Police bomb-disposal teams need to inspect, move and open suspect packages from a safe distance. We want a tracked, remote-controlled robot with two flippers and an eight-axis arm that carries two claws, 60 a year.

1. Mass: 50 kg at most, ready to run, so that two people can lift it.
2. Stowed, with aerials on: within 1,150 x 700 x 750 mm.
3. Speed on level ground: at least 1.8 m/s. It must climb, descend and stop on 35° stairs.
4. The flippers must be able to carry the robot's whole weight at their tips, and survive a hard landing.
5. Straight ahead, the arm must hold 6 kg in the larger claw at 1.4 m from its shoulder, and 2 kg in the smaller one at 1.75 m. Close in, it must lift 40 kg.
6. The claws must open to 140 mm and 90 mm, grip with 250 N each, and keep their hold if power fails. Bars and handles must not roll out.
7. Running time: 3 h on a 24 V supply. Batteries must come out without opening the body.
8. Protection: IP66. The robots are hosed down after use.
9. No cable may show on the arm, where it could snag.
10. An emergency stop must take power from every drive and hold the robot still, while video and radio stay alive. Only a deliberate reset may restart it.
11. The operator needs views ahead, behind and at both claws, by radio or by a trailing cable.
12. Team workshops with ordinary hand tools must be able to exchange assemblies.

This is a premium product: reliability comes before price, but we won't pay for tooling that 60 a year can't repay.

The maker is a small-series machine builder with milling, turning, sheet-metal, welding and assembly shops. Its suppliers cast, forge, extrude, mould, print, cut and grind gears, heat-treat, coat, and build electronics.

# The design

## What the loads ask

I size the drives for 55 kg, or 540 N, in case the mass overruns.

- **Stairs:** 540 x sin 35° = 310 N of pull.
- **Flippers:** 540 N at 0.272 m = 147 N m.
- **Shoulder:** the larger claw's full reach is 1.55 m, so 6 kg gives 91 N m. The arm's own weight adds about 112 N m, in all 203 N m.

## Where the motors can lie

| Choice | Taken | Alternative | Why the alternative loses |
|---|---|---|---|
| Shoulder, elbow, wrist | Worm drive, motor inside the tube | Motor on the joint's axis | The shoulder motor is 140 mm long; neighbouring links are only 70 mm apart sideways |
| Shoulder, elbow, flippers | Worm, then planetary stage | The same worm alone | The shoulder needs 203 N m from an 80 N m set |
| Track gears | Idler between pinion and hub gear | Direct mesh | At 66 mm centres, the left 60 mm motor would hit the 100 mm flipper drive |
| Flippers | One drive, one through-shaft | A drive each | A second motor, worm set and gear stage add mass |
| Claws | One at each end of the last link | Both at the front | The second claw would add its weight ahead of the wrist in the 6 kg lift |

One shaft means that the flippers can't move separately. I accept that.

## Tracks and flippers around one axle

Each track motor gives 9 N m at 425 rpm. The 2:1 gears make that 17.1 N m at the hub. At the belt's 90.2 mm pitch radius, both sides pull 379 N. Speed is 212.5 rpm x 0.567 m / 60 = 2.0 m/s.

The front hubs are hollow, and the 20 mm flipper shaft passes through them. Main wheel and flipper root wheel share one hub, so both belts run together. The flipper drive gives 4.5 x 26 x 0.45 x 3.27 x 0.95 = 164 N m. Its ring gear sits in a tolerance ring that slips at 160 N m, which is 230 N m at the shaft. A hard landing therefore slips the ring with 230 / 3.27 = 70 N m on the worm wheel, which is rated at 80. How far the slip torque scatters has to be measured.

## Getting 236 N m from a slim arm

The shoulder gives 6.5 x 26 x 0.45 x 3.27 x 0.95 = 236 N m. Its worm wheel then carries 76 N m of its rated 80. The elbow gives 131 N m by the same route; turret and wrist need only the worm, for 66 N m. One worm serves all five drives, with two forms of wheel, which keeps spares few.

The upper tube is 48 mm across, with a 2 mm wall at its bored ends. Even the full 203 N m gives only 64 MPa there (203,000 / 3,190 mm³), before the screw holes concentrate it. Tripled at a hole, that makes about 190 MPa, and 7075-T6 yields at some 450.

## Jaws that hold without power

A 2 N m gearmotor turns an M8 screw. At 24% efficiency the nut pushes with 2,400 N. Its pitch of 1.25 mm is small enough to lock by friction. The nut rocks two links, and two more keep the fingers parallel. With the larger jaws shut, each finger presses with 1,200 x 33 x cos 22.5° / 110 = 333 N, before pin friction; the smaller give 282 N. A V-groove between two rubber pads, 16 mm wide and 4.5 deep, is there to keep bars and handles from rolling out; trials with both must show it.

## Making 60 a year

Most pieces are cut from stock, because 60 robots don't repay casting patterns for housings whose bores need machining anyway. Only the tracks justify moulds.

| Pieces | Material | Process and what it asks |
|---|---|---|
| Hull, deck, boxes, joint housings | 6061-T6 | Milled from solid; rounded pocket corners |
| Side frames, flipper plates, flat lids | 6061-T6 | Laser-cut, then drilled; the frames' grooves milled |
| Bay floor | 5052-H32 | Laser-cut and bent; reliefs beside the flanges |
| Upper tube; other tubes | 7075-T6; 6061-T6 | Drawn tube, bored at the ends |
| Turret, claw spindles, planet carriers, claw links | 7075-T6 | Milled or turned |
| Spur gears; ring gears | 42CrMo4 | Hobbed; broached right through |
| Sun and planet gears, pins | 16MnCr5 | Case-hardened, seats ground |
| Flipper shaft, flipper and drive hubs | 42CrMo4 | Turned, then milled or broached; nickel-plated |
| Wheels; skids | PA6; HDPE | Machined |
| Tracks; gaskets | NR; CR | Pressed; laser-cut from sheet |
| Camera housings, cable liners, gear guards | PA12 | Printed |
| Jaw screw; nut | Stainless 303; phosphor bronze | Turned; milled |

Motors, worm sets, bearings, seals, encoders, cameras, battery packs, controllers and radio are bought.

## Cables, water and the stop circuit

The arm's cables run through the hollow joints and past the gearmotors. In shoulder, elbow and wrist, a still liner of 13 mm bore keeps them off turning parts. Each loom lies straight at mid-range, so it twists only half the range each way. The forearm has a service coil, which lets its driver board be plugged in outside the tube.

Lip seals close the turning joints; O-rings and gaskets close covers and boxes.

The stop button has two contacts, each with its own relay. Either relay cuts the supply to tracks and joints and closes the brakes. Behind them, the supply to arm and flippers runs through two more relays in series, because a single one that welds would leave both with power. The computer checks each of these two before a reset, or the first weld would stay hidden: a weak 12 V feed between them reads 12 V only while both are open. A separate 12 V rail keeps radio, computer and cameras on. A 150 W resistor takes the braking energy. Down 35° stairs at 0.5 m/s, 310 x 0.5 = 155 W reaches the belts; the spur gears leave 147, and the motors lose more. How hot the hull's wall gets behind the resistor needs a trial.

## Assembly and service

Track motors go into the hull first, then side frames, hubs, electronics and flipper drive. Rear box, floor, wheels, tracks, flippers and batteries follow. The turret's drive is built under the deck, which closes the hull.

Each arm link is built on the bench with its loom inside. Links are bolted together and plugged behind covers. With the flippers swung forward, a battery comes out sideways after four screws. Jack screws tension the main tracks, and eccentric tip axles the flipper belts. Each flipper's outer plate and hub are reamed together, so they must be replaced as a pair.

## Check against the brief

The model that follows still lacks the lighter pieces that the 50 kg ask for, and they must be in before release.

| Target | Verdict |
|---|---|
| 50 kg | **Missed:** about 54.5 kg estimated, 9% over; the planetary stages and their bearings are a large part of it. Hull, frames, wheels, flippers and arm housings must together lose at least 4.5 kg; how thin they can go has to be worked out, and may cost stiffness and balance: each kilogram off the side frames, whose middle lies 0.6 m behind the flippers' contact with the ground, takes 0.6 kg m from the 9.4 that balance the 6 kg |
| Stowed size | Met: about 1,030 x 611 x 646 mm, flippers folded back |
| 1.8 m/s | Met: 2.0 m/s |
| 35° stairs | To be tested: 379 N against 310 N, before belt losses; brake holding too |
| Weight on flipper tips | Met under the tip axles: 164 N m against 147. At the belt's very end, 0.327 m out, it takes 177, which only the 205 N m peak covers; either the motor proves able to bear that long enough, or the drive needs a lower gear |
| Hard landing | To be tested: the ring slips at 230 N m |
| 6 kg at 1.4 m | Met in torque at 1.55 m: 203 of 236 N m at the shoulder, and at most 203 x 0.89 / 1.55 = 117 of 131 at the elbow. Balance to be tested: the load tips with 7.9 kg m against an estimated 9.4, flippers down |
| 2 kg at 1.75 m | Reach met: 1.95 m. Torque not shown yet: the load adds 38 N m, but the last link then points forward, and its weight and the balance must still be summed |
| 40 kg close in | To be tested, slung under the wrist: at 0.25 m it adds 98 N m |
| Jaw openings | Met: 161 and 101 mm |
| 250 N grip, held without power | To be tested: 333 and 282 N before pin friction |
| 3 h at 24 V | To be tested: 2 x 25.2 V x 14 Ah = 706 Wh allows 235 W on average |
| Battery change | Met: the hull stays shut |
| IP66 | To be tested |
| No cable on the arm | Met: all leads lie inside links, joints and covers |
| Emergency stop | To be tested, with a welded relay as one case, and that the drives stay off until the operator resets |
| Views and links | Met: seven cameras, radio and tether socket |
| Workshop exchange | Met for arm links, flippers and batteries; flipper plate and hub only as a pair. To take out the flipper drive, its pressed cross pin must be driven out inside the hull. That stays open: a pin with a pulling thread would help, but isn't in the model yet. For the track motors, what must come off first is still to be worked out |
| Cost | Not costed |

The weak spots follow from these choices. To the side, the computer shortens the arm's reach before the robot tips. Straight ahead, the 6 kg are balanced only with the flippers down, so it also keeps the arm short whenever they are up. The second claw lies in the plane of the elbow drum, so the wrist sometimes has to turn the long way round, with the elbow open and the main jaws upright. The shoulder's worm wheel has only 5% in hand at rated torque, and would exceed its rating at a 25% peak. The driver therefore caps the shoulder at 236 x 80 / 76 = 248 N m, which still covers the 203. Turret and wrist, which would peak at 82 N m, are capped at 80.

design.py (build123d, millimetres) builds the pieces and their assembly, and ends with product, the parts list, where each made piece names the folder of its shop programs. Its other words: bodies: what moves as one, the first standing still; joins: how the copies of a body hold; joints: a tree, each at 0 in the pose drawn; loops: pins that close a linkage; couples: gears, screws, belts and cables; cables: drawn only; order: each copy with the way it comes from, and how far; show: about six seconds of the product at work; yearly: how many are made in a year; spec: the ratings, loads, sizes and flows of such a product; drives: what moves each axis; tools: tool points with their payload; tolerances: datums, sizes and fits that matter, by piece. Part 1 of 6:

FILE: design.py
"""Tracked EOD robot with two flippers and an eight-axis arm that carries two claws. The front is -x."""

import math
from collections import defaultdict

from build123d import *


# ---------------------------------------------------------------- fasteners and fits
PITCH = {2: 0.4, 2.5: 0.45, 3: 0.5, 4: 0.7, 5: 0.8, 6: 1, 8: 1.25, 10: 1.5, 12: 1, 15: 1, 16: 1, 20: 1.5}
CLEARANCE = {2: 2.2, 2.5: 2.9, 3: 3.4, 4: 4.5, 5: 5.5, 6: 6.6}
SUNK_HEAD = 2.24  # ISO 10642 head, in thread diameters
PIN_D, PIN_PRESS = 5, 0.02  # ISO 8734 dowel
PIN_TIGHT, PIN_FREE = PIN_D - PIN_PRESS, PIN_D + 0.03
LEAD_IN = 0.5
SLIP = 0.04  # off the shaft of a pilot
STEEL_PRESS, NYLON_PRESS = 0.01, 0.09  # interference at the seat of a pressed bearing
CORE_D, THIN_CORE_D = 2.1, 1.7  # single PTFE cores of 1.5 and 1 mm2
PHASES_D, PACK_CABLE_D, PAIR_D = 5.6, 5.2, 2 * THIN_CORE_D  # twisted: three and two cores of 2.5 mm2, two of 1 mm2
CABLE_D, LEAD_D, SIGNAL_D = 3.2, 2.6, 1.5
WIRE_SEAL_HOLE = 7

# ---------------------------------------------------------------- running gear; "s" is the distance outward from the middle
AXLE_Z = 100
CLEAT_PITCH = 31.5
WHEELBASE = 20 * CLEAT_PITCH
WHEEL_TEETH, TIP_TEETH = 18, 9
CORD_DEPTH = 2.74  # from the belt's inner face to the aramid cords that carry its pull; they are cured in, and not drawn
BELT_T, CLEAT_H, CLEAT_BASE, CLEAT_TOP = 5.5, 7, 9, 5
TOOTH_R, GROOVE_R = 6, 6.5
HORN_H, HORN_W, HORN_GROOVE_W, HORN_GROOVE_DEPTH = 11, 12, 14, 12.5
WHEEL_R = round(WHEEL_TEETH * CLEAT_PITCH / math.tau - CORD_DEPTH, 2)
TIP_R = round(TIP_TEETH * CLEAT_PITCH / math.tau - CORD_DEPTH, 2)
TRACK_S, TRACK_W, WHEEL_W = 205, 70, 56
FLIPPER_S, FLIPPER_TRACK_W, FLIPPER_WHEEL_W = 273, 46, 40
FLIPPER_LENGTH, FLIPPER_ANGLE = 271.9, 9  # a belt of 31 cleats
SPOKES, SPOKE_T, SPOKE_DEPTH, SPOKE_RECESS, RIM_R = 24, 2.5, 18, 4, 67
RIM_POCKET_R, RIM_POCKET_DEPTH = (70.5, 78.5), 10
WHEEL_BOLT_PCD, WHEEL_WEB_S, ROOT_SEAT_S, WHEEL_RING_T = 46, 211, 267, 3.04
REAR_HUB_S = (180, 224)
HUB_D, HUB_S, HUB_LAND_D = 30, (132, 281), 35
HUB_BEARING, HUB_BEARING_S = (30, 47, 9), (155, 184)  # 6906
CARRIER_D, CARRIER_PCD, CARRIER_FLANGE_T, CARRIER_RING, CARRIER_RING_S = 54, 68, 6, (51, 1.5), 157
REAR_BEARING, TIP_BEARING, IDLER_BEARING = (17, 30, 7), (12, 24, 6), (10, 26, 8)  # F6903, F6901, 6000
BEARING_FLANGE, TIP_SHIM = 1.5, (12, 18, 1)  # DIN 988
AXLE_FLANGE_T, AXLE_STUB_D, JACK_S = 8, 16, 150
TAKE_UP = (-12, 5)  # of the rear axle: forward, to give the belt 24 of slack for its horns, and back
AXLE_SCREW_X, AXLE_SCREW_Z = 16, 18
AXLE_SCREWS = [(x * AXLE_SCREW_X, z * AXLE_SCREW_Z) for x in (-1, 1) for z in (-1, 1)]
SPUR_MODULE, HUB_GEAR_TEETH, PINION_TEETH, GEAR_S = 2, 44, 22, (137, 149)
IDLER_AT = SPUR_MODULE * (HUB_GEAR_TEETH + PINION_TEETH) / 2
PINION_AT = IDLER_AT + SPUR_MODULE * PINION_TEETH
GEAR_LINE = {-1: 9, 1: -15}  # rise of the left and the right gear train
BACKLASH = 0.12
BRACKET_S, BRACKET_LEGS, BRACKET_DOWELS = (127, 133), [(88, -26), (88, 26), (146, 0)], [(82, -33), (146, -10)]
BRACKET_WALL_R, GUARD_R, GUARD_WALL, GUARD_S = (29.7, 32), (49, 34), 1.5, 129.5  # the bracket's wall and a printed guard close each gear train against the hull
GUARD_SCREWS, GUARD_EAR_T = [(76, 6), (77, 18)], 2.5
TRACK_MOTOR_D, TRACK_MOTOR_L, TRACK_MOTOR_PILOT, TRACK_MOTOR_PCD, TRACK_MOTOR_SHAFT = 60, 124, 32, 46, 12
TRACK_MOTOR_KEY, KEYWAY_PLAY = 4, 0.07  # DIN 6885; the pinion's keyway is D10, so that it slides on over any key
TRACK_MOTOR_NM, TRACK_MOTOR_PEAK_NM, TRACK_MOTOR_RPM, SPUR_EFFICIENCY = 9, 20, 425, 0.95  # 2 m/s over the ground
SHAFT_D, SHAFT_SQUARE, SHAFT_BUSH_D, SHAFT_BUSH_L, SHAFT_THREAD = 20, 15, 23, 11.5, (6, 12)
SQUARE_PLAY, SQUARE_BAND = 0.1, 0.05  # off the shaft's square, and how closely each of its flats is held
SHAFT_END_D, SHAFT_LEAD_ANGLE = 19.2, 15  # the O-ring passes clear over the square's corners, and rides up a cone on to the shaft (ISO 3601-2)
FLIPPER_HUB_S, FLIPPER_HUB_PCD, FLIPPER_DOWEL, FLIPPER_DOWEL_PCD = (283, 299), 28, (6, 14), 40
INNER_PLATE_S, INNER_PLATE_T, OUTER_PLATE_T = 243, 4.76, 6.35
FLIPPER_GAP = (INNER_PLATE_S + INNER_PLATE_T, FLIPPER_HUB_S[1])
RUNGS_AT, RUNG_H, RUNG_T, RUNG_SCREW = (133, 185), 58, 9, 20
RIB_T, RIB_L = 5, 42.5  # each rung has a rib toward the axle
PLATE_HOLES = {"inner": [(272, -14), (272, 14)], "outer": [(91, 0)]}
TIP_ECCENTRIC, TIP_KEY, TIP_KEY_DEPTH = 1.5, 4, 22  # a hex key, put in through the outer screw's hole, turns the tip axle to tighten the belt

# ---------------------------------------------------------------- hull and frame
HULL_X, HULL_S, HULL_Z = (-60, 218), 160, (36, 151)
HULL_WALL, HULL_FLOOR, HULL_CORNER, HULL_RELIEF, BOSS_H = 8, 3, 10, 5, 8
HULL_IN_S, FLOOR_Z = HULL_S - HULL_WALL, HULL_Z[0] + HULL_FLOOR
GASKET_SHEET, GASKET_T, DECK_T = 1.2, 1, 8  # a gasket of 40 Shore A as cut, and as squeezed
DECK_Z = (HULL_Z[1] + GASKET_T, HULL_Z[1] + GASKET_T + DECK_T)
DECK_SCREWS = [(x, y) for x in (HULL_X[0] + 4.5, HULL_X[1] - 4.5) for y in (-150, -80, 0, 80, 150)] + [(x, y) for x in (20, 115, 175) for y in (-155.5, 155.5)]
KEYPAD_X, KEYPAD_Y, KEYPAD_SIZE, KEYPAD_FRAME_T = 188, (-14, 52), (32, 58), 3.04
KEYPAD_SCREWS = [(x, y) for x, y in DECK_SCREWS if x > KEYPAD_X and y in (0, 80)]  # these of the deck's screws go through the frame's rear bar
KEYPAD_LEADS = [(KEYPAD_X, KEYPAD_Y[0] - 15), (KEYPAD_X, KEYPAD_Y[1] - 22)]
BOX_X, BOX_Z = (HULL_X[1] + GASKET_T, 267), (HULL_Z[0], 112)
BOX_SCREWS = [(y, z) for y in (-155.5, 155.5) for z in (46, 102)] + [(y, 108) for y in (-110, -62, 62, 110)]  # the upper row runs through the roof, and squeezes the gasket's top land
BOX_LID, BOX_LID_T, BOX_LID_SCREWS = (220, BOX_X[1], -150, 150, 3), 2.28, [(x, y) for x in (223, 263.5) for y in range(-140, 141, 70)]
BOX_ROOF, BOX_HATCH, BOX_LID_LAND = 8, (234, 260, -30, 56, 10), (226, 260, -112, 112, 10)  # the hatch is no larger than the row of fuses needs
FRAME_T, FRAME_X, FRAME_Z = 6.35, (-60, 686), (24, 156)
FRAME_S = HULL_S + FRAME_T
FRAME_WINDOW = (52, 166, 75, 128, 12)
FRAME_HULL_SCREWS, FRAME_BOX_SCREW = [(192, 53), (192, 139)], (243, 74)
FRAME_CROSS_SCREWS = [(577, 93), (577, 106), (675, 92)]
FRAME_GROOVES_X, FRAME_GROOVES_Z, FRAME_GROOVE = (395, 460, 525), (56, 86, 116), (22, 4, 2)
FRAME_SPARE_HOLES = [(414, 58), (418, 46), (442, 60), (485, 58), (490, 46), (504, 60), (414, 111), (486, 111), (382, 58)]
SHELF_X, SHELF_Z, SHELF_W = (100, 545), (28, 38), 62
SHELF_LIP, SHELF_SCREW_PITCH, SHELF_SCREW_Z = (6, 7.5), 69, 32.5  # the lip bears on the frame, 13 above the screws
SKID_T, SKID_W = 9, 46
BAY_X, BAY_Z, BAY_T, BAY_BEND_R, BAY_FLANGE_X, BAY_FLANGE_TOP = (270, 570), 60, 1.9, 2.5, (317, 518), 78
BAY_SLOT, BAY_SLOT_GRID, BAY_SCREWS = (14, 7), (27, 57, 11, 6), [(x, 71) for x in (335, 428, 500)]
CROSS_X, CROSS_Z = (572, 680), (87, 112)
AERIAL_AT, AERIAL_BLOCK_X, AERIAL_BLOCK_W, AERIAL_BLOCK_H = (688, 140), (656, 699), 31, 38
AERIAL_SCREWS = [(668, CROSS_Z[1] + AERIAL_BLOCK_H / 2 + dz) for dz in (-10, 10)]
AERIAL_TONGUE, AERIAL_GAP, AERIAL_TONGUE_SCREWS = (575, 8), (655, 8.5), [(x, CROSS_Z[1] + AERIAL_BLOCK_H / 2) for x in (601, 621)]
BATTERY_AT, BATTERY_SIZE, BATTERY_PLATE_T = (226, 99), (246, 106, 70), 3.04
BATTERY_EARS, BATTERY_EAR_R = [(x, y) for x in (-130, 130) for y in (-47.5, 47.5)], 5.5
BATTERY_PINS, BATTERY_PIN, BATTERY_PIN_STUD = [(130, -18), (130, 18)], (7, 20), (5, 6)  # they lead the plug into its socket
BATTERY_RUNNERS, BATTERY_RUNNER_W = (-85, 85), 10  # on which it slides over the shelf
BATTERY_RIB, BATTERY_RIB_H = (40, 48), 2  # along the case's top, from its mouth
BATTERY_SCREWS = [(x, y) for x in (-118, 118) for y in (-48, 48)]
BATTERY_PLUG_X, CELLS_X, CELL_D, CELL_L, CELL_GRID = -38, 46, 18.4, 65, (19, 19, 7, 4)
SOCKET_THREAD, SOCKET_FLATS, SOCKET_L, PLUG_D, PLUG_REACH = 20, 18, 22, 12, 15  # the pack's plug and its socket
CAMERA_THREAD = 12
FRONT_CAMERA_Z, REAR_PANEL_Z, REAR_CAMERA_Y, TETHER_Y, STOP_Y = 82, 131, -20, -58, -122
CAMERA_PLATE, CAMERA_PLATE_T = (-36, 43, 120, 145, 3), 1.9  # on the rear wall, under the keypads
SWITCH_Y, SWITCH_D, SWITCH_DEPTH = 55, 16, 33  # main switch
COAX_AT, PAYLOAD_SOCKET_Z = (128, 49), 88
# electronics on the hull's floor: middle, and screws from there
SERVO_AT, SERVO_SCREWS = [(-22, -10), (-22, 79)], [(0, -30), (0, 30)]
DRIVER_AT, DRIVER_SIZE, DRIVER_SCREW_X = (54, -2), (110, 34), 33
POWER_AT, POWER_EDGES, POWER_SCREWS = (175, 11), (-32, 32, -88, 62), [(x, y) for x in (-23, 9) for y in (-56, 56)]
COMPUTER_AT, COMPUTER_SCREWS = (180, 111), [(0, -15), (0, 15)]
RADIO_AT, RADIO_SCREWS = (38, 92), [(-16, 0), (16, 0)]
FUSES_AT, FUSES_SIZE = (247, 13), (30, 96, 44)  # in the rear box
RESISTOR_AT, RESISTOR_SIZE, RESISTOR_FOOT = (75, 114), (98, 48, 24), 6  # inside the front wall, which cools it, far from packs and fuses
RESISTOR_SCREWS = [(a, b) for a in (-29, 29) for b in (-18.5, 18.5)]
BOARD_T, MODULE_FOOT = 1.6, 4
DRIVER_PLUGS = {"power in": (-45, 8.5), "data in": (-46, -2.9), "motor A": (-45, -11.5), "encoder A": (-26, 12.5), "camera A": (-10, 12.5),
                "camera B": (2, 12.5), "encoder B": (16, 12.5), "power out": (45, 11.5), "data out": (46, 0), "motor B": (45, -11.5)}
POWER_PLUGS = {"left pack": (-20, 46), "right pack": (20, 46), "charger": (-4, 57), "tracks": (12, 10), "joints": (12, -22), "resistor": (24.8, 4),
               "monitor": (25, -39), "computer": (24, -47), "radio": (-12, -57), "sockets": (-0.75, -57), "stop": (26.5, -70), "cut-out": (13.75, -82.5), "left brake": (-26, -65.5), "right brake": (-17, -65.5)}

# ---------------------------------------------------------------- worm drive of the flippers and of J1 to J4
# Worm and wheel are a bought set, matched for 0.05 of backlash: the worm case-hardened and ground, the wheel throated, of aluminium bronze.
# At the shoulder's rated torque its wheel carries 76 N m: 610 MPa on the flanks by DIN 3996, of 660 that this bronze bears for good.
WORM_MODULE, WORM_D, WORM_WHEEL_TEETH, WORM_WHEEL_W, WORM_WHEEL_TIP, WORM_SET_NM = 2, 20, 26, 18, 57.5, 80
WORM_AT = (WORM_D + WORM_MODULE * WORM_WHEEL_TEETH) / 2  # from the joint's axis, which is also where the tube lies
WORM_HALF, WORM_TUNNEL_D, WORM_BUSH, WORM_NOSE = 15, 25, (10, 12, 10), -26
BUSH_BORE, JOURNAL_D = 10.02, 9.97  # a wrapped bush closes to 9.99 to 10.05 in its seat; planet pins and the worm's nose are ground to e7, and run 0.05 free
WORM_BEARING = (15, 35, 11)  # QJ202, four-point contact
WORM_EFFICIENCY, WORM_PEAK = 0.45, 1.25  # in grease, at a friction of 0.11; the drivers measure the current, and limit it at that share of the rated one, or where the worm set reaches its rating
SOCKET_X, SOCKET_AF, SOCKET_CHAMFER, SOCKET_SCREW_X = (41, 65), 56, 13.5, 57.5
CARTRIDGE_D, MOTOR_X, MOTOR_WALL, TUBE_SCREW_X = 44, 101, 6, 83
TUBE_DOWEL, TUBE_DOWEL_ANGLE = (4, 10), 180  # clocks each end of a tube
CABLE_GROOVE_ANGLE, CABLE_GROOVE_W, CABLE_GROOVE_R = 60, 13, 18.3
MOTOR_PILOT, MOTOR_PCD, MOTOR_SHAFT, MOTOR_KEY, MOTOR_SHAFT_L = 16, 23, 8, (3, 5.4), 28
# diameter, length, rated N m, rpm, watts, grams
GEARMOTORS = {"Shoulder motor": (36, 140, 6.5, 142, 150, 680), "Elbow motor": (36, 125, 3.6, 255, 130, 560), "Flipper motor": (36, 140, 4.5, 255, 160, 680),
              "Wrist motor": (36, 100, 5.6, 91, 70, 410), "Roll motor": (32, 76, 10, 10, 20, 290)}
SLED_SCREWS, SLED_FOOT, SLED_BOARD_AT = [(-9, -6), (9, -6)], 3, 75

# ---------------------------------------------------------------- planetary stage behind the worms of shoulder, elbow and flippers
# At the shoulder's peak, which its worm set limits to 249 N m, a tooth carries 0.8 kN: 250 MPa at its root, 1,060 MPa on its flank.
PLANET_MODULE, SUN_TEETH, PLANET_TEETH, PLANET_BACKLASH, PLANET_EFFICIENCY = 1, 33, 21, 0.04, 0.95
RING_TEETH, PLANET_AT = SUN_TEETH + 2 * PLANET_TEETH, PLANET_MODULE * (SUN_TEETH + PLANET_TEETH) / 2
PLANET_RATIO = 1 + RING_TEETH / SUN_TEETH
PLANETS = {"shoulder": 6, "elbow": 3, "flippers": 4}
PLANET_Z, PLANET_PLAY = (14, 24), 0.2
GEAR_FLOOR_Z, CARRIER_Z = PLANET_Z[0] - PLANET_PLAY, PLANET_Z[1] + PLANET_PLAY
PLANET_PIN, LINK_PIN = (10, 24), (10, 36)  # the long ones run on into the link
RING_ADDENDUM, RING_D, RING_FLATS, RING_PRESS = 0.85, 86, 83, 0.03
SUN_BORE, SUN_END_Z, KEYED_HALF, SUN_KEY = 20.5, -24, 11, (8, 5, 20, 3.1)  # key DIN 6885-3: width, height, length, depth of its seat
SUN_BEARING, NOSE_BEARING, NOSE_BEARING_Z = HUB_BEARING, (25, 37, 7), 24.5  # 6906 and 6805
SLEW_BEARING, SLEW_Z, SLEW_SEAL = (70, 86, 8), 26.5, (75, 83, 5)  # crossed rollers: 9.8 kN and 375 N m static
COLLAR_Z, GEARED_FACE_Z, LINK_PLATE_T = (8, 32.5), 41, 10
BEARING_RING_Z = COLLAR_Z[1] + GASKET_T  # the ring lands on the bearing's split outer ring and clamps it; only a gasket lies between it and the housing
FLIPPER_RING_D, CLUTCH_D, CLUTCH_NM = 84, 87, 160  # the ring gear slips in its tolerance ring when a landing puts 230 N m on the flippers
FLIPPER_BEARING_Z, FLIPPER_LID_Z, FLIPPER_LID_T = 38.7, 47.2, 4

# ---------------------------------------------------------------- arm
TURRET_X, TURRET_WORM_TURN = 26, 25
TURRET_BEARING, TURRET_BEARING_Z, TURRET_SEAL, TURRET_PCD = (50, 80, 13), 13.2, (60, 72, 7), 94
TURRET_RELIEF_D, WORM_WINDOW_SWEEP = 68.5, 60  # the relief under the bearing's inner ring is opened into the worm's tunnel
TURRET_NIP = 0.2  # housing and hub end this short of the bearing's width, which is made 0 to 0.12 under, so that the screws clamp its rings
TURRET_WHEEL_Z = DECK_Z[0] - TURRET_BEARING_Z - TURRET_BEARING[2]
TURRET_CAP_Z, TURRET_FLOOR_Z = -14, -15  # a lip seal on the cap closes the worm wheel's bore from below
TURRET_ENCODER, NIPPLE_THREAD = (19, 28), 6  # the encoder ring lies outside the grease, on the cap's nose; nipple DIN 71412
TURRET_SWING, STOP_R, STOP_LUG_D = 90, 29, 9.6  # a lug in an arc of the housing stops it 3 degrees past each end
TURRET_FOOT_Z, TURRET_FOOT_R, TURRET_FOOT_T, CHEEK_T, CHEEK_R, CHEEK_COVER_T = DECK_Z[1] + 1, 38, 12, 22, 40, 1.9
FLIPPER_DRIVE_Y, FLIPPER_PIN, FLIPPER_PIN_Z = -98, (8, 36), 56
FLIPPER_FEET, FLIPPER_PAD_X = [(x, z) for x in (-24, 26) for z in (-21, 22)], 33
ARM_Y = -12  # plane of the first and third tube
SHOULDER_AT = (-8, 231)
UPPER_ARM_L, UPPER_ARM_RISE, ELBOW_TUBE_OFFSET = 660, 13, 18
FOREARM_L, FOREARM_RISE, FOREARM_STEP = 638, 12.6, 70
WRIST_DROOP, WRIST_RANGE = 1, (-325, 5)
SHOULDER_D, JOINT_D, JOINT_HALF, COVER_T, COVER_SCREW_RIM = 100, 88, 28, 4.5, 4
JOINT_BEARING, JOINT_BEARING_Z, JOINT_SEAL_W = (45, 58, 7), 13, 5  # 6809
CAVITY_D, CAVITY_Z, CAVITY_RING, COVER_RECESS = 68, -21.5, (70, 1.5), 3
LINK_FACE_Z, LINK_RECESS, CAP_END_Z, BOLT_SEAT_Z = 30, 2, SUN_END_Z, -15
HUB_PILOT, CABLE_BORE, JOINT_PCD = 22, 16, 32
JOINT_BOLTS, JOINT_DOWELS = (45, 90, 135, 225, 270, 315), (0, 180)
DOWEL_SLOT_L = 5.5  # the pilot centres the worm wheel, so its dowels lie in radial slots and take only torque
ENCODER_D, ENCODER_T, READER_SCREWS = 50, 3.5, (165, 195)
LINER_BORE, LINER_WALL, LINER_GAP, LINER_TOP, LINER_SCREWS = 13, 1, 0.5, 39, (90, 270)  # keeps the loom off all that turns in shoulder, elbow and wrist
LINER_CLIP, LINER_CLIP_R, LINER_CLIP_ANGLE = (10, 3.6), (10, 17), 50  # holds the wires side by side, and keeps their twist from the bend
ELBOW_DRUM_END = 51.5
TUBE_D, THIRD_TUBE_D, TUBE_WALL = 48, 45, 2
DRAWN_WALL, TUBE_SEAT_L = 2.2, 52  # the tubes are bored out at their ends
POD_X, POD_SCREWS_X, POD_CAMERA_Z, POD_CABLE_X = (130, 240), (204, 224), -32, 212
POD_LID, POD_LID_T, POD_LID_SCREWS = (170, 234, -14, 14, 2), 1.9, [(x, y) for x in (175, 229) for y in (-10, 10)]
POD_BEVEL, TAPPING_HEAD = 1.5, 5.5
COIL_X, COIL_PITCH, COIL_TURNS, COIL_R = 222, 10, 3.3, (18, 21)  # the forearm's service coil, in two layers
LINK_PLUG, LINK_PLUG_ANGLE = (30, 16, 10), 60  # parts the cables at shoulder and elbow
WRIST_X, WRIST_HALF_W, WRIST_HALF_H, WRIST_CHAMFER = (-42, 128), FOREARM_STEP - LINK_FACE_Z, 32, 8
WRIST_ROOF_T = 5
WRIST_SPIGOT_SEAT = (42, 8)  # runs out past the corners of the box's hollow
WRIST_PANEL_X, WRIST_RIB_W, WRIST_SEAM_X, WRIST_ROOF_SEAM_X = (46, 106), 3, 112, -38
WRIST_ROOF_HOLES = [(x, side * y) for x, y in ((-32, 22), (123, 28)) for side in (-1, 1)]
WRIST_LID_SCREWS = [(x, y) for x in (-14, 44, 116) for y in (-35, 35)]
HOOD_X, HOOD_HALF_W, HOOD_H, HOOD_BAND, HOOD_WALL, HOOD_FOOT = (-14, 97), 27, 42, (24, 37), 2.5, (4, 2.5)
HOOD_WAIST, HOOD_EAR_R = 3, 4  # the band is sunk that far at the sides, for its screws
HOOD_SCREWS = [(x, y) for x in (sum(HOOD_BAND) / 2, HOOD_X[1] + HOOD_EAR_R) for y in (-27.5, 27.5)]
ZOOM_SCREWS = [(18, 0), (30, 0)]
ZOOM_Z, HOOD_CAMERA_Z = 20, 15
FAR_FACE_X, FAR_BOX, FAR_CHAMFER, FAR_CAMERA_Z = 490, (42, 68, 90), 14, 35
FAR_LID_T, FAR_LID_SCREWS = 2.28, [(x, y) for x in (-37.5, -4.5) for y in (-16, 16)]
FLANGE_D, FLANGE_T, FLANGE_PCD, SPIGOT_SCREW = 64, 5, 55, 14
THIRD_TUBE_X = (WRIST_X[1] + FLANGE_T, FAR_FACE_X - FAR_BOX[0] - FLANGE_T)

# ---------------------------------------------------------------- claws; u runs forward from the box's face
ROLL_BEARING, ROLL_BEARING_U, ROLL_SEAL, ROLL_SHOULDER_U, ROLL_MOTOR_U = (30, 42, 7), (-32.25, -15.25), (32, 42, 5), -35, -97  # 6806
TAIL_BEARING, TAIL_BEARING_U = (17, 30, 7), -87.5  # 6903; the main claw has it in place of the rear 6806, 72 from the front one, which carries 1.3 kN at the wrist's peak
JAW_MOTOR_D, JAW_MOTOR_L, JAW_MOTOR_PILOT, JAW_MOTOR_PCD, JAW_MOTOR_SHAFT, JAW_TONGUE = 24, 58, 12, 20, 6, 4
JAW_SCREW, JAW_SCREW_END, JAW_COLLAR, JAW_THRUST, JAW_SPACER_L = 8, 60, (14, 3), (8, 16, 5), 12  # thrust bearing F8-16M
JAW_SCREW_RING, PALM_RING = (6.3, 1), (25, 1.5)  # O-rings
PALM_LEAD_L, PALM_LEAD_ANGLE = 0.75, 20  # a cone leads the jaw screw's O-ring into the palm (ISO 3601-2)
JAW_MOTOR_NM, JAW_MOTOR_RPM, JAW_EFFICIENCY = 2, 154, 0.24
JAW_NEWTONS = round(JAW_EFFICIENCY * JAW_MOTOR_NM * 1000 * math.tau / PITCH[JAW_SCREW], -2)  # at the nut; the main jaws grip with 300 N
PALM_U, PALM_T, FORK_GAP, LINK_T, LINK_W = (7, 15), 30, 19.3, 19, 10
LINK_WINDOW_H, LINK_POST, LINK_SOLID_END, LINK_WINDOWS = 11, 7, 13, {"Main": 3, "Second": 2}
PALM_SCREWS = [(y, z) for y in (-19, 19) for z in (-5, 5)]
NUT_U, NUT_W, LEVER_HEAD_D, LEVER_NECK, LEVER_HEAD_V = (-7.5, 10), 34, 8, 4.6, 13  # with the jaws shut, the nut stays 0.5 off the heads of the jaw motor's screws
GUIDE_W, GUIDE_Z, GUIDE_RUN_OUT, GUIDE_PLAY = 8, 12.5, 10, 0.06  # grooves inside the palm's fork guide the nut, so that uneven fingers don't bend the screw
NUT_TONGUE_U, NUT_NOSE_W = (-1, 26), 13  # one main finger at the rated force puts 37 N m on the nut, and 1.4 kN on each end of its tongues
PALM_SLOT = (20, 50, 4)  # along the second palm
FINGER_V, FINGER_NOSE, TIP_U, TIP_H, TIP_W, PAD_T, TIP_SCREW_Z = 8.5, 14, (8, 61), 36, 19, 3, 9
TIP_CORNER, TIP_BEVEL = 4, 2
VEE_W, VEE_DEPTH = 16, 4.5  # a bar or handle lies in this groove, between the two pads
# outer pivot, inner pivot, link length, swing, bow of the outer and of the inner link
CLAWS = {"Main": ((38, 46), (68, 19), 110, 45, 15, 8), "Second": ((32, 30), (56, 13), 66, 48, 3, 1.5)}
PAYLOAD = {"Main": 6, "Second": 2}  # kg at full reach

X, Y, Z = Vector(1, 0, 0), Vector(0, 1, 0), Vector(0, 0, 1)
CUT = Mode.SUBTRACT
HANGING = (Align.CENTER, Align.CENTER, Align.MAX)


# ================================================================ sketches and features
def polar(r, degrees):
    return r * math.cos(math.radians(degrees)), r * math.sin(math.radians(degrees))


def circle_of(pcd, count, first=0):
    return [polar(pcd / 2, first + 360 * k / count) for k in range(count)]


def on(axis, level, spots, middle=(0, 0)):
    """Points on a face across that axis; spots give the two other coordinates in the order x, y, z."""
    k = "xyz".index(axis)
    return [Vector(*flat[:k], level, *flat[k:]) for flat in ((a + middle[0], b + middle[1]) for a, b in spots)]


def outline(*corners):
    """A polygon; a third number rounds that corner."""
    with BuildSketch() as sketch:
        Polygon(*[c[:2] for c in corners], align=None)
        for x, y, r in (c for c in corners if len(c) > 2 and c[2]):
            fillet(sketch.vertices().sort_by_distance((x, y))[0], r)
    return sketch.sketch


def panel(a0, a1, b0, b1, r=0):
    return outline((a0, b0, r), (a1, b0, r), (a1, b1, r), (a0, b1, r))


def octagon(width, height, corner):
    a, b = width / 2, height / 2
    return outline((a, corner - b), (a, b - corner), (a - corner, b), (corner - a, b), (-a, b - corner), (-a, corner - b), (corner - a, -b), (a - corner, -b))


def disc(d, at=(0, 0)):
    with BuildSketch() as sketch:
        with Locations(at):
            Circle(d / 2)
    return sketch.sketch


def wrap(*discs):
    """Tangents and arcs counter-clockwise round discs (x, y, r); r = 0 is a corner, a negative r a hollow."""
    def touch(d, degrees):
        return Vector(d[0], d[1]) + Vector(*polar(d[2], degrees))

    following = [*discs[1:], discs[0]]
    normals = [math.degrees(math.atan2(b[1] - a[1], b[0] - a[0]) - math.acos(max(-1, min(1, round((a[2] - b[2]) / math.dist(a[:2], b[:2]), 12))))) for a, b in zip(discs, following)]
    with BuildSketch() as sketch:
        with BuildLine():
            for k, (a, b) in enumerate(zip(discs, following)):
                before, after = normals[k - 1], normals[k]
                sweep = (after - before) % 360 if a[2] > 0 else -((before - after) % 360)
                if a[2]:
                    ThreePointArc(touch(a, before), touch(a, before + sweep / 2), touch(a, after))
                if (touch(a, after) - touch(b, after)).length > 1e-4:
                    Line(touch(a, after), touch(b, after))
        make_face()
    return sketch.sketch


def extrude_along(axis, sketch, start, end, mode=Mode.ADD):
    plane = {"x": Plane.YZ.offset(start), "y": Plane.XZ.offset(-start), "z": Plane.XY.offset(start)}[axis]
    extrude(plane * sketch, amount=end - start, dir={"x": X, "y": Y, "z": Z}[axis], mode=mode)


def half_section(profile):
    """(radius, z) of a turned profile that is given as (diameter, z); a third number chamfers that corner."""
    corners = [Vector(p[0] / 2, p[1]) for p in profile]
    points = []
    for k, (p, corner) in enumerate(zip(profile, corners)):
        neighbours = corners[k - 1], corners[(k + 1) % len(corners)]
        points += [corner + (n - corner).normalized() * p[2] for n in neighbours] if len(p) > 2 else [corner]
    return [(p.X, p.Y) for p in points]


def turn(profile, mode=Mode.ADD, at=Plane.XY):
    revolve(at * (Plane.XZ * outline(*half_section(profile))), Axis(at.origin, at.z_dir), mode=mode)


def sleeve(bore, outer, start, end, edge=0.3):
    return [(bore, start, edge), (outer, start, edge), (outer, end, edge), (bore, end, edge)]


def bore(at, *steps, lead=LEAD_IN):
    """A stepped bore into the plane, as (diameter, depth) pairs, with a lead-in at its mouth."""
    profile, last = [(0, 0), (steps[0][0] + 2 * lead, 0)], lead
    for d, depth in steps:
        profile += [(d, -last), (d, -depth)]
        last = depth
    turn([*profile, (0, -last)], CUT, at)


def mouths(spots, out):
    return Locations(*[Plane(p, z_dir=out).location for p in spots])


def drill(spots, out, d, depth):
    with mouths(spots, out):
        Cylinder(d / 2, depth, align=HANGING, mode=CUT)


def tap(spots, out, m, depth):
    """A blind thread; its core hole goes three pitches deeper."""
    drill(spots, out, m, depth)
    drill(spots, out, round(m - PITCH[m], 1), depth + 3 * PITCH[m])


def countersink(spots, out, m, depth):
    drill(spots, out, CLEARANCE[m], depth)
    with mouths(spots, out):
        Cone(m / 2, SUNK_HEAD * m / 2, (SUNK_HEAD - 1) * m / 2, align=HANGING, mode=CUT)


def radial(d, z, angles):
    """Place and outward direction of holes round a cylinder about z."""
    return [(Vector(*polar(d / 2, a), z), Vector(*polar(1, a))) for a in angles]


def half_tooth(module, teeth, backlash, r):
    """Half the thickness of an involute tooth of 20 degrees at that radius, as an angle."""
    pitch_r, pressure = module * teeth / 2, math.radians(20)
    roll = math.acos(min(1, pitch_r * math.cos(pressure) / r))
    return math.degrees(math.pi / 2 / teeth - backlash / 2 / pitch_r + math.tan(pressure) - pressure - math.tan(roll) + roll)


def gear_outline(module, teeth, backlash, addendum=1, dedendum=1.25):
    """One tooth stands on +x."""
    root, tip = module * (teeth / 2 - dedendum), module * (teeth / 2 + addendum)
    low = max(module * teeth / 2 * math.cos(math.radians(20)), root)
    flank = [(r, half_tooth(module, teeth, backlash, r)) for r in (low + (tip - low) * k / 5 for k in range(6))]
    foot, crest = flank[0][1], flank[-1][1]
    edges = []
    for middle in (360 * k / teeth for k in range(teeth)):
        for side in (-1, 1):
            edges.append(Edge.make_spline([Vector(*polar(r, middle + side * half)) for r, half in flank]))
            if low > root:
                edges.append(Edge.make_line(polar(root, middle + side * foot), polar(low, middle + side * foot)))
        edges.append(Edge.make_three_point_arc(*[polar(tip, middle + side * crest) for side in (-1, 0, 1)]))
        edges.append(Edge.make_three_point_arc(*[polar(root, middle + a) for a in (foot, 180 / teeth, 360 / teeth - foot)]))
    return Face(Wire.combine(edges)[0])


def flatted(d, flats, corner, count=2):
    """A disc with two or four flats and rounded corners."""
    with BuildSketch() as sketch:
        Circle(d / 2)
        Rectangle(flats, flats if count == 4 else 2 * d, mode=Mode.INTERSECT)
        fillet([v for v in sketch.vertices() if abs(abs(v.X) - flats / 2) < 0.001 or abs(abs(v.Y) - flats / 2) < 0.001], corner)
    return sketch.sketch


def keyway(width, reach, start, end):
    extrude_along("z", panel(0, reach, -width / 2, width / 2), start, end, CUT)


def key_socket(size, top, depth, at=(0, 0)):
    with BuildSketch() as socket:
        with Locations(at):
            RegularPolygon(size / 2, 6, major_radius=False)
    extrude_along("z", socket.sketch, top - depth, top, CUT)


def pressed(bearing):
    """The shaft's diameter under that bearing."""
    return bearing[0] + STEEL_PRESS


def gasket(outside, inside, screws, m):
    with BuildPart() as sheet:
        extrude_along("z", outside, 0, GASKET_SHEET)
        extrude_along("z", inside, 0, GASKET_SHEET, CUT)
        drill(on("z", GASKET_SHEET, screws), Z, m + 0.2, GASKET_SHEET)
    return sheet.part


def turned(profile):
    with BuildPart() as piece:
        turn(profile)
    return piece.part


# ================================================================ hull and frame
def gear_line_spots(side, spots):
    """x and z in the hull of points that are given along and across a gear train."""
    c, s = polar(1, GEAR_LINE[side])
    return [(u * c - v * s, AXLE_Z + u * s + v * c) for u, v in spots]


def shifted(middle, spots):
    return [(middle[0] + a, middle[1] + b) for a, b in spots]


DRIVER_SCREWS = [(0, -DRIVER_SCREW_X), (0, DRIVER_SCREW_X)]
FLOOR_BOSSES = [*shifted(SERVO_AT[0], SERVO_SCREWS), *shifted(SERVO_AT[1], SERVO_SCREWS), *shifted(DRIVER_AT, DRIVER_SCREWS),
                *shifted(POWER_AT, POWER_SCREWS), *shifted(COMPUTER_AT, COMPUTER_SCREWS), *shifted(RADIO_AT, RADIO_SCREWS)]
CARRIER_SCREWS = circle_of(CARRIER_PCD, 6, 30)
BATTERY_SOCKET = (BATTERY_AT[0] + BATTERY_PLUG_X, BATTERY_AT[1])
TURRET_SCREWS = circle_of(TURRET_PCD, 6)
HULL_INSIDE = (HULL_X[0] + HULL_WALL, HULL_X[1] - HULL_WALL, -HULL_IN_S, HULL_IN_S, HULL_CORNER)


def hull_floor():
    """The thin part of the floor; a pad in the front left corner leads the flippers' torque into two walls."""
    front, rear, left, right, r = HULL_INSIDE
    return outline((FLIPPER_PAD_X, left, r), (rear, left, r), (rear, right, r), (front, right, r), (front, -35, r), (-12, -35, r), (FLIPPER_PAD_X, -60, r))


def make_hull():
    front, rear = HULL_X
    with BuildPart() as hull:
        extrude_along("z", panel(front, rear, -HULL_S, HULL_S), *HULL_Z)
        extrude_along("z", panel(*HULL_INSIDE), FLOOR_Z + BOSS_H, HULL_Z[1], CUT)
        extrude_along("z", hull_floor(), FLOOR_Z, FLOOR_Z + BOSS_H, CUT)
        with Locations(*on("z", FLOOR_Z + BOSS_H, FLOOR_BOSSES)):
            Cylinder(4.5, BOSS_H, align=HANGING)
        tap(on("z", FLOOR_Z + BOSS_H, FLOOR_BOSSES), Z, 3, 7)
        tap(on("z", HULL_Z[1], DECK_SCREWS), Z, 4, 9.5)
        drill(on("z", HULL_Z[0], FLIPPER_FEET, (0, FLIPPER_DRIVE_Y)), -Z, CLEARANCE[5], HULL_FLOOR + BOSS_H)
        for side in (-1, 1):
            wall, out = side * HULL_S, Y * side
            for x0, x1 in ((46, 108), (122, 166)):  # relief pockets
                extrude_along("y", panel(x0, x1, 43, 146, 7), wall, wall - side * HULL_RELIEF, CUT)
            for y0, y1 in ((16, 74), (86, 143)):
                extrude_along("x", panel(side * y0, side * y1, 43, 145, 7), front, front + HULL_RELIEF, CUT)
            bore(Plane((0, wall, AXLE_Z), z_dir=out), (CARRIER_D, HULL_WALL))
            drill(on("y", wall, CARRIER_SCREWS, (0, AXLE_Z)) + on("y", wall, FRAME_HULL_SCREWS), out, 5, HULL_WALL)
            drill(on("y", wall, gear_line_spots(side, BRACKET_LEGS)), out, CLEARANCE[5], HULL_WALL)
            drill(on("y", wall, gear_line_spots(side, [(u, -side * v) for u, v in BRACKET_DOWELS])), out, PIN_TIGHT, HULL_WALL)
            extrude_along("y", Pos(*BATTERY_SOCKET) * flatted(SOCKET_THREAD + 0.4, SOCKET_FLATS + 0.2, 3.3), wall, wall - side * HULL_WALL, CUT)
        drill([(front, 0, FRONT_CAMERA_Z)], -X, CAMERA_THREAD, HULL_WALL)
        drill(on("x", front, RESISTOR_SCREWS, RESISTOR_AT), -X, CLEARANCE[4], HULL_WALL)
        drill([(rear, REAR_CAMERA_Y, REAR_PANEL_Z), (rear, TETHER_Y, REAR_PANEL_Z)], X, CAMERA_THREAD, HULL_WALL)
        drill([(rear, STOP_Y, REAR_PANEL_Z)], X, 16, HULL_WALL)
        drill([(rear, SWITCH_Y, REAR_PANEL_Z)], X, SWITCH_D + 0.2, HULL_WALL)
        extrude_along("x", panel(-56, 136, 48, 102, 10), rear, rear - HULL_WALL, CUT)  # opens into the rear box
        drill([(rear, FLIPPER_DRIVE_Y, AXLE_Z - WORM_AT)], X, CARTRIDGE_D + 2, HULL_WALL)
        tap(on("x", rear, BOX_SCREWS), X, 4, 8)
    return hull.part


def make_deck_gasket():
    return gasket(panel(*HULL_X, -HULL_S, HULL_S), panel(*HULL_INSIDE), DECK_SCREWS, 4)


def make_deck():
    low, high = DECK_Z
    with BuildPart() as deck:
        extrude_along("z", panel(*HULL_X, -HULL_S, HULL_S), low, high)
        for x0, x1 in ((-50, 84), (90, 208)):  # pockets beside the band that carries the turret
            for side in (-1, 1):
                extrude_along("z", panel(x0, x1, side * 60, side * 149, 10), low, high - 2.5, CUT)
        bore(Plane((TURRET_X, 0, high)), (TURRET_SEAL[1], DECK_T))
        countersink(on("z", high, [spot for spot in DECK_SCREWS if spot not in KEYPAD_SCREWS]), Z, 4, DECK_T)
        drill(on("z", high, KEYPAD_SCREWS), Z, CLEARANCE[4], DECK_T)
        countersink(on("z", high, circle_of(TURRET_PCD, 6, TURRET_WORM_TURN), (TURRET_X, 0)), Z, 5, DECK_T)
        drill(on("z", high, KEYPAD_LEADS), Z, WIRE_SEAL_HOLE, DECK_T)
    return deck.part


def make_keypad_frame():
    length, width = KEYPAD_SIZE
    with BuildPart() as frame:
        extrude_along("z", panel(KEYPAD_X - length / 2 - 3.5, HULL_X[1] + 1, KEYPAD_Y[0] - width / 2 - 7, KEYPAD_Y[1] + width / 2 + 7, 2), 0, KEYPAD_FRAME_T)
        for y in KEYPAD_Y:
            extrude_along("z", panel(KEYPAD_X - length / 2, KEYPAD_X + length / 2, y - width / 2, y + width / 2, 2), 0, KEYPAD_FRAME_T, CUT)
        countersink(on("z", KEYPAD_FRAME_T, KEYPAD_SCREWS), Z, 4, KEYPAD_FRAME_T)
    return frame.part


def make_camera_plate():
    with BuildPart() as plate:
        extrude_along("z", panel(*CAMERA_PLATE), 0, CAMERA_PLATE_T)
        drill([(REAR_CAMERA_Y, REAR_PANEL_Z, CAMERA_PLATE_T)], Z, CAMERA_THREAD + 0.3, CAMERA_PLATE_T)
    return plate.part


BOX_INSIDE = (-150, 150, BOX_Z[0] + 3, BOX_Z[1] - BOX_ROOF, 10)
FUSES_SCREWS = [(0, way * (FUSES_SIZE[1] / 2 - 8)) for way in (-1, 1)]


def make_box_gasket():
    return gasket(panel(-HULL_S, HULL_S, *BOX_Z), panel(*BOX_INSIDE), BOX_SCREWS, 4)


def make_rear_box():
    front, rear = BOX_X
    with BuildPart() as box:
        extrude_along("x", panel(-HULL_S, HULL_S, *BOX_Z), front, rear)
        extrude_along("x", panel(*BOX_INSIDE), front, rear - HULL_WALL, CUT)
        extrude_along("x", panel(-114, 114, *BOX_INSIDE[2:]), front, rear - 3, CUT)  # the wall stays thick at the sockets' threads
        drill(on("x", rear, BOX_SCREWS), X, CLEARANCE[4], rear - front)
        extrude_along("z", panel(*BOX_HATCH), BOX_INSIDE[3], BOX_Z[1], CUT)  # over the fuses
        tap(on("z", BOX_Z[1], BOX_LID_SCREWS), Z, 3, 5.5)
        countersink(on("z", BOX_Z[0], FUSES_SCREWS, FUSES_AT), -Z, 4, 3)
        for side in (-1, 1):
            drill(on("y", side * HULL_S, [FRAME_BOX_SCREW]), Y * side, 5, 10)
            drill([(rear, side * COAX_AT[0], COAX_AT[1])], X, 6, HULL_WALL)
            drill([(rear, side * COAX_AT[0], PAYLOAD_SOCKET_Z)], X, CAMERA_THREAD, HULL_WALL)
    return box.part


def flat_lid(shape, thick, screws):
    with BuildPart() as lid:
        extrude_along("z", shape, 0, thick)
        countersink(on("z", thick, screws), Z, 3, thick)
    return lid.part


def make_box_lid_gasket():
    return gasket(panel(*BOX_LID), panel(*BOX_LID_LAND), BOX_LID_SCREWS, 3)


def make_box_lid():
    return flat_lid(panel(*BOX_LID), BOX_LID_T, BOX_LID_SCREWS)


SHELF_MIDDLE = sum(SHELF_X) / 2
SHELF_RIBS = [k * SHELF_SCREW_PITCH for k in range(-3, 4)]
SHELF_SCREWS = [(SHELF_MIDDLE + x, SHELF_SCREW_Z) for x in SHELF_RIBS]


def side_frame(side):
    """Drawn flat: x as in the robot, y is the height, and the outer face looks toward +z on the left and -z on the right."""
    out = Z * -side
    outer, inner = (FRAME_T, 0) if side < 0 else (0, FRAME_T)
    (front, rear), (low, high) = FRAME_X, FRAME_Z
    with BuildPart() as frame:
        with BuildSketch():
            add(outline((front, low, 20), (rear, low, 45), (rear, high, 8), (front, high, 6)))
            add(panel(*FRAME_WINDOW), mode=CUT)
            with Locations((0, AXLE_Z)):
                Circle(CARRIER_D / 2 + 0.2, mode=CUT)
                with Locations(*CARRIER_SCREWS):
                    Circle(CLEARANCE[5] / 2, mode=CUT)
            with Locations(*[(x, z) for x, z in gear_line_spots(side, BRACKET_LEGS) if not FRAME_WINDOW[2] + 5 < z < FRAME_WINDOW[3] - 5]):
                Circle(6, mode=CUT)  # for the key to the motor bracket's screws
            with Locations((WHEELBASE + sum(TAKE_UP) / 2, AXLE_Z)):
                SlotCenterToCenter(TAKE_UP[1] - TAKE_UP[0], AXLE_STUB_D + 0.3, mode=CUT)
                with Locations(*AXLE_SCREWS):
                    SlotCenterToCenter(TAKE_UP[1] - TAKE_UP[0], CLEARANCE[5], mode=CUT)
            with Locations(BATTERY_SOCKET):
                Circle(13.5, mode=CUT)
        extrude(amount=FRAME_T)
        countersink(on("z", outer, [*FRAME_HULL_SCREWS, FRAME_BOX_SCREW, *FRAME_CROSS_SCREWS]), out, 5, FRAME_T)
        countersink(on("z", inner, SHELF_SCREWS), -out, 5, FRAME_T)
        drill(on("z", outer, [*shifted(BATTERY_AT, BATTERY_EARS + BATTERY_PINS), *AERIAL_SCREWS, *AERIAL_TONGUE_SCREWS]), out, 5, FRAME_T)
        drill(on("z", outer, [*BAY_SCREWS, *FRAME_SPARE_HOLES]), out, 4, FRAME_T)
        length, width, depth = FRAME_GROOVE
        with BuildSketch(Plane.XY.offset(outer)):
            with Locations(*[(x, z) for x in FRAME_GROOVES_X for z in FRAME_GROOVES_Z]):
                SlotOverall(length, width, rotation=90)
        extrude(amount=depth * side, mode=CUT)
    return frame.part


def make_left_frame():
    return side_frame(-1)


def make_right_frame():
    return side_frame(1)


SKID_SCREWS = [(x, TRACK_S - FRAME_S + dy) for x, dy in zip(SHELF_RIBS[::3], (15, -15, 15))]

def make_track_shelf():
    half, thick = (SHELF_X[1] - SHELF_X[0]) / 2, SHELF_Z[1] - SHELF_Z[0]
    with BuildPart() as shelf:
        extrude_along("z", outline((-half, 0), (half, 0), (half, SHELF_W, 4), (-half, SHELF_W, 4)), 0, thick)
        extrude_along("z", panel(-half, half, 0, SHELF_LIP[0]), thick, thick + SHELF_LIP[1])
        for x0, x1 in zip(SHELF_RIBS, SHELF_RIBS[1:]):  # pockets under it
            extrude_along("z", panel(x0 + 6, x1 - 6, SHELF_LIP[0] + 1, SHELF_W - 4, 7), 0, thick - 2.5, CUT)
        tap([(x, 0, SHELF_SCREW_Z - SHELF_Z[0]) for x in SHELF_RIBS], -Y, 5, 11)
        drill(on("z", thick, SKID_SCREWS), Z, 4, thick)
    return shelf.part


def make_skid():
    half, middle = (SHELF_X[1] - SHELF_X[0]) / 2, TRACK_S - FRAME_S
    with BuildPart() as skid:
        extrude_along("y", outline((-half, 0), (-half, -5), (-half + 4, -SKID_T), (half - 4, -SKID_T), (half, -5), (half, 0)), middle - SKID_W / 2, middle + SKID_W / 2)
        extrude_along("x", panel(middle - HORN_GROOVE_W / 2, middle + HORN_GROOVE_W / 2, -SKID_T, -3.5), -half, half, CUT)
        countersink(on("z", -SKID_T, SKID_SCREWS), -Z, 4, SKID_T)
    return skid.part


BAY_EDGE_S, BAY_RELIEF = HULL_S - 0.5, (2.5, HULL_S - 7)


def make_bay_floor():
    low, (x0, x1), (width, reach) = BAY_Z - BAY_T, BAY_FLANGE_X, BAY_RELIEF
    inner, big = HULL_S - BAY_T, BAY_BEND_R + BAY_T
    with BuildPart() as floor:
        extrude_along("z", panel(*BAY_X, -BAY_EDGE_S, BAY_EDGE_S, 2), low, BAY_Z)
        for side in (-1, 1):
            extrude_along("z", panel(x0 - width, x1 + width, side * reach, side * HULL_S), low, BAY_Z, CUT)
        extrude_along("x", outline((-HULL_S, BAY_FLANGE_TOP), (-HULL_S, low, big), (HULL_S, low, big), (HULL_S, BAY_FLANGE_TOP), (inner, BAY_FLANGE_TOP),
                                   (inner, BAY_Z, BAY_BEND_R), (-inner, BAY_Z, BAY_BEND_R), (-inner, BAY_FLANGE_TOP)), x0, x1)
        with BuildSketch(Plane((sum(BAY_X) / 2, 0, low))):
            with GridLocations(*BAY_SLOT_GRID):
                SlotOverall(*BAY_SLOT)
        extrude(amount=BAY_T, mode=CUT)
        drill(on("y", HULL_S, BAY_SCREWS), Y, CLEARANCE[4], 2 * HULL_S)
    return floor.part


def make_cross_member():
    (front, rear), (low, high) = CROSS_X, CROSS_Z
    with BuildPart() as member:
        extrude_along("y", outline((front, low), (rear, low), (rear, high - 3), (rear - 3, high), (front, high)), -HULL_S, HULL_S)
        extrude_along("y", panel(front + 10, rear - 10, low, high - 3), -HULL_S, HULL_S, CUT)
        extrude_along("z", panel(front + 3, rear - 5, -138, 138, 7), low, high - 3, CUT)
        for side in (-1, 1):
            tap(on("y", side * HULL_S, FRAME_CROSS_SCREWS), Y * side, 5, 11)
            drill([(rear, side * JACK_S, AXLE_Z)], X, CLEARANCE[6], 10)
    return member.part


def make_aerial_block():
    """The left one. Through the gap under its tongue, a key reaches the rear axle's upper screws wherever the axle stands."""
    half, (front, rear) = AERIAL_BLOCK_H / 2, AERIAL_BLOCK_X
    heads, stroke = (WHEELBASE + sum(TAKE_UP) / 2, AXLE_Z + AXLE_SCREW_Z - CROSS_Z[1] - half), TAKE_UP[1] - TAKE_UP[0]
    with BuildPart() as block:
        nose, thick = AERIAL_TONGUE
        extrude_along("z", outline((nose, 0), (rear, 0, 4), (rear, AERIAL_BLOCK_W, 6), (front, AERIAL_BLOCK_W, 2), (front, thick, 7), (nose, thick, 2)), -half, half)
        countersink([(x, thick, 0) for x, _ in AERIAL_TONGUE_SCREWS], Y, 5, thick)
        with BuildSketch() as hollow:  # over their heads
            with Locations(heads):
                SlotCenterToCenter(2 * AXLE_SCREW_X + stroke, 11)
        extrude_along("y", hollow.sketch, 0, 3.2, CUT)
        extrude_along("y", outline((nose, -half), (AERIAL_GAP[0], -half), (AERIAL_GAP[0], AERIAL_GAP[1] - half, 3.3), (nose, AERIAL_GAP[1] - half)), 0, AERIAL_BLOCK_W, CUT)
        holes = [(x, AERIAL_BLOCK_W, z - CROSS_Z[1] - half) for x, z in AERIAL_SCREWS]
        drill(holes, Y, CLEARANCE[5], AERIAL_BLOCK_W)
        drill(holes, Y, 9.5, AERIAL_BLOCK_W - 14)
        drill([(AERIAL_AT[0], HULL_S - AERIAL_AT[1], half)], Z, 10, AERIAL_BLOCK_H)
    return block.part


def make_right_aerial_block():
    with BuildPart() as block:
        add(mirror(make_aerial_block(), Plane.XY, mode=Mode.PRIVATE))
    return block.part


BATTERY_MOUTH = (2.5 - BATTERY_SIZE[0] / 2, BATTERY_SIZE[0] / 2 - 2.5, 3 - BATTERY_SIZE[1] / 2, BATTERY_SIZE[1] / 2 - 3, 18)
BATTERY_PLUG_D, BATTERY_PLUG_FLANGE = 20, 28


def make_battery_case():
    (length, height, depth), sole = BATTERY_SIZE, SHELF_Z[1] + 0.3 - BATTERY_AT[1]
    with BuildPart() as case:
        extrude_along("x", outline((-height / 2, 0), (height / 2, 0), (height / 2, depth - 7), (height / 2 - 7, depth), (7 - height / 2, depth), (-height / 2, depth - 7)), -length / 2, length / 2)
        extrude_along("z", panel(*BATTERY_MOUTH), 0, depth - 10, CUT)
        extrude_along("z", panel(*BATTERY_MOUTH[:2], -43, 43, 18), 0, depth - 2, CUT)
        for x in BATTERY_RUNNERS:
            extrude_along("z", outline((x - BATTERY_RUNNER_W / 2, -height / 2), (x - BATTERY_RUNNER_W / 2, sole, 1), (x + BATTERY_RUNNER_W / 2, sole, 1), (x + BATTERY_RUNNER_W / 2, -height / 2)), SHELF_LIP[0] - 3, depth - 14)
        extrude_along("x", panel(height / 2, height / 2 + BATTERY_RIB_H, *BATTERY_RIB), -length / 2, length / 2)
        for k in range(-2, 3):  # grip grooves on top
            extrude_along("y", panel(40 * k - 2.5, 40 * k + 2.5, BATTERY_RIB[1] + 1, depth, 2.2), height / 2 - 0.8, height / 2, CUT)
        tap(on("z", 0, BATTERY_SCREWS), -Z, 3, 7)
    return case.part


def make_battery_gasket():
    """A strip across it carries the ring that seals the pack's plug."""
    length, height, _ = BATTERY_SIZE
    with BuildSketch() as openings:
        add(panel(*BATTERY_MOUTH))
        with Locations((BATTERY_PLUG_X, 0)):
            Rectangle(6, height, mode=CUT)
            Circle(BATTERY_PLUG_FLANGE / 2, mode=CUT)
            Circle(BATTERY_PLUG_D / 2 + 0.5)
    return gasket(panel(-length / 2, length / 2, -height / 2, height / 2), openings.sketch, BATTERY_SCREWS, 3)


def make_battery_plate():
    """In front it has two ears, between which the flipper's belt passes as the battery is drawn out."""
    (length, height, _), r = BATTERY_SIZE, BATTERY_EAR_R
    end, waist = BATTERY_EARS[-1][0] + r, height / 2 - 2 * r
    half = [(-length / 2, waist, 2), (-end, waist, r - 0.5), (-end, height / 2, r - 0.5), (end + 1.5, height / 2, 6)]
    with BuildPart() as plate:
        extrude_along("z", outline(*[(x, -y, c) for x, y, c in half], *half[::-1]), 0, BATTERY_PLATE_T)
        drill(on("z", 0, BATTERY_EARS), -Z, CLEARANCE[5], BATTERY_PLATE_T)
        drill(on("z", 0, BATTERY_PINS), -Z, BATTERY_PIN[0] + 0.3, BATTERY_PLATE_T)
        drill([(BATTERY_PLUG_X, 0, 0)], -Z, BATTERY_PLUG_D + 0.2, BATTERY_PLATE_T)  # locates the pack while its glue sets
        countersink(on("z", 0, BATTERY_SCREWS), -Z, 3, BATTERY_PLATE_T)
    return plate.part


# ================================================================ tracks and wheels; z is the distance outward
def cleat_places(length, teeth, first):
    """Where each cleat stands on the belt's inner face, and which way it looks; first: its distance from the back of the large wheel."""
    big, small = WHEEL_R + CORD_DEPTH, teeth * CLEAT_PITCH / math.tau
    lean = math.asin((big - small) / length)
    arc, run, tip = big * (math.pi / 2 + lean), length * math.cos(lean), small * (math.pi / 2 - lean)
    count = round(2 * (arc + run + tip) / CLEAT_PITCH)
    places = []
    for k in range(count):
        way = (first + k) * 2 * (arc + run + tip) / count
        side, way = (1, way) if way <= arc + run + tip else (-1, 2 * (arc + run + tip) - way)
        along = min(max(way - arc, 0), run)
        looks = math.degrees(math.pi - min(way, arc) / big - max(way - arc - run, 0) / small)
        x, y = polar(big - CORD_DEPTH - (big - small) * along / run, looks)
        places.append(Location((x + length * along / run, side * y), side * looks))
    return places


def track(length, teeth, width, first):
    small = WHEEL_R if teeth == WHEEL_TEETH else TIP_R
    places = cleat_places(length, teeth, first)
    cleat = outline((BELT_T - 1.5, -CLEAT_BASE / 2), (BELT_T + CLEAT_H, -CLEAT_TOP / 2), (BELT_T + CLEAT_H, CLEAT_TOP / 2), (BELT_T - 1.5, CLEAT_BASE / 2))
    tooth = wrap((0, 0, TOOTH_R), (4, -TOOTH_R + 2, 0), (4, TOOTH_R - 2, 0)) & panel(-TOOTH_R, 3, -TOOTH_R, TOOTH_R)
    horn = outline((-HORN_H, -2.5), (-1, -TOOTH_R + 0.5), (-1, TOOTH_R - 0.5), (-HORN_H, 2.5))
    with BuildPart() as belt:
        with BuildSketch():
            add(wrap((0, 0, WHEEL_R + BELT_T), (length, 0, small + BELT_T)))
            add(wrap((0, 0, WHEEL_R), (length, 0, small)), mode=CUT)
            with Locations(*places):
                add(cleat)
                add(tooth)
        extrude(amount=width / 2, both=True)
        with BuildSketch():
            with Locations(*places):
                add(horn)
        extrude(amount=HORN_W / 2, both=True)
    return belt.part


def make_main_track():
    return track(WHEELBASE, WHEEL_TEETH, TRACK_W, 0.5)


def make_flipper_track():
    return track(FLIPPER_LENGTH, TIP_TEETH, FLIPPER_TRACK_W, 0)


def tread(r, middle, width):
    """The outside of a wheel, with the groove for the belt's horns."""
    floor, half = 2 * (r - HORN_GROOVE_DEPTH), HORN_GROOVE_W / 2
    return [(2 * r, middle - width / 2), (2 * r, middle - half), (floor, middle - half), (floor, middle + half), (2 * r, middle + half), (2 * r, middle + width / 2)]


WHEEL_FACE = (TRACK_S - WHEEL_W / 2, TRACK_S + WHEEL_W / 2)
ROOT_FACE = (FLIPPER_S - FLIPPER_WHEEL_W / 2, FLIPPER_S + FLIPPER_WHEEL_W / 2)
FRONT_WHEEL_BLANK = [(2 * RIM_R, WHEEL_WEB_S), (2 * RIM_R, WHEEL_FACE[0]), *tread(WHEEL_R, TRACK_S, WHEEL_W), (HUB_D, WHEEL_FACE[1]), (HUB_D, WHEEL_WEB_S, LEAD_IN)]
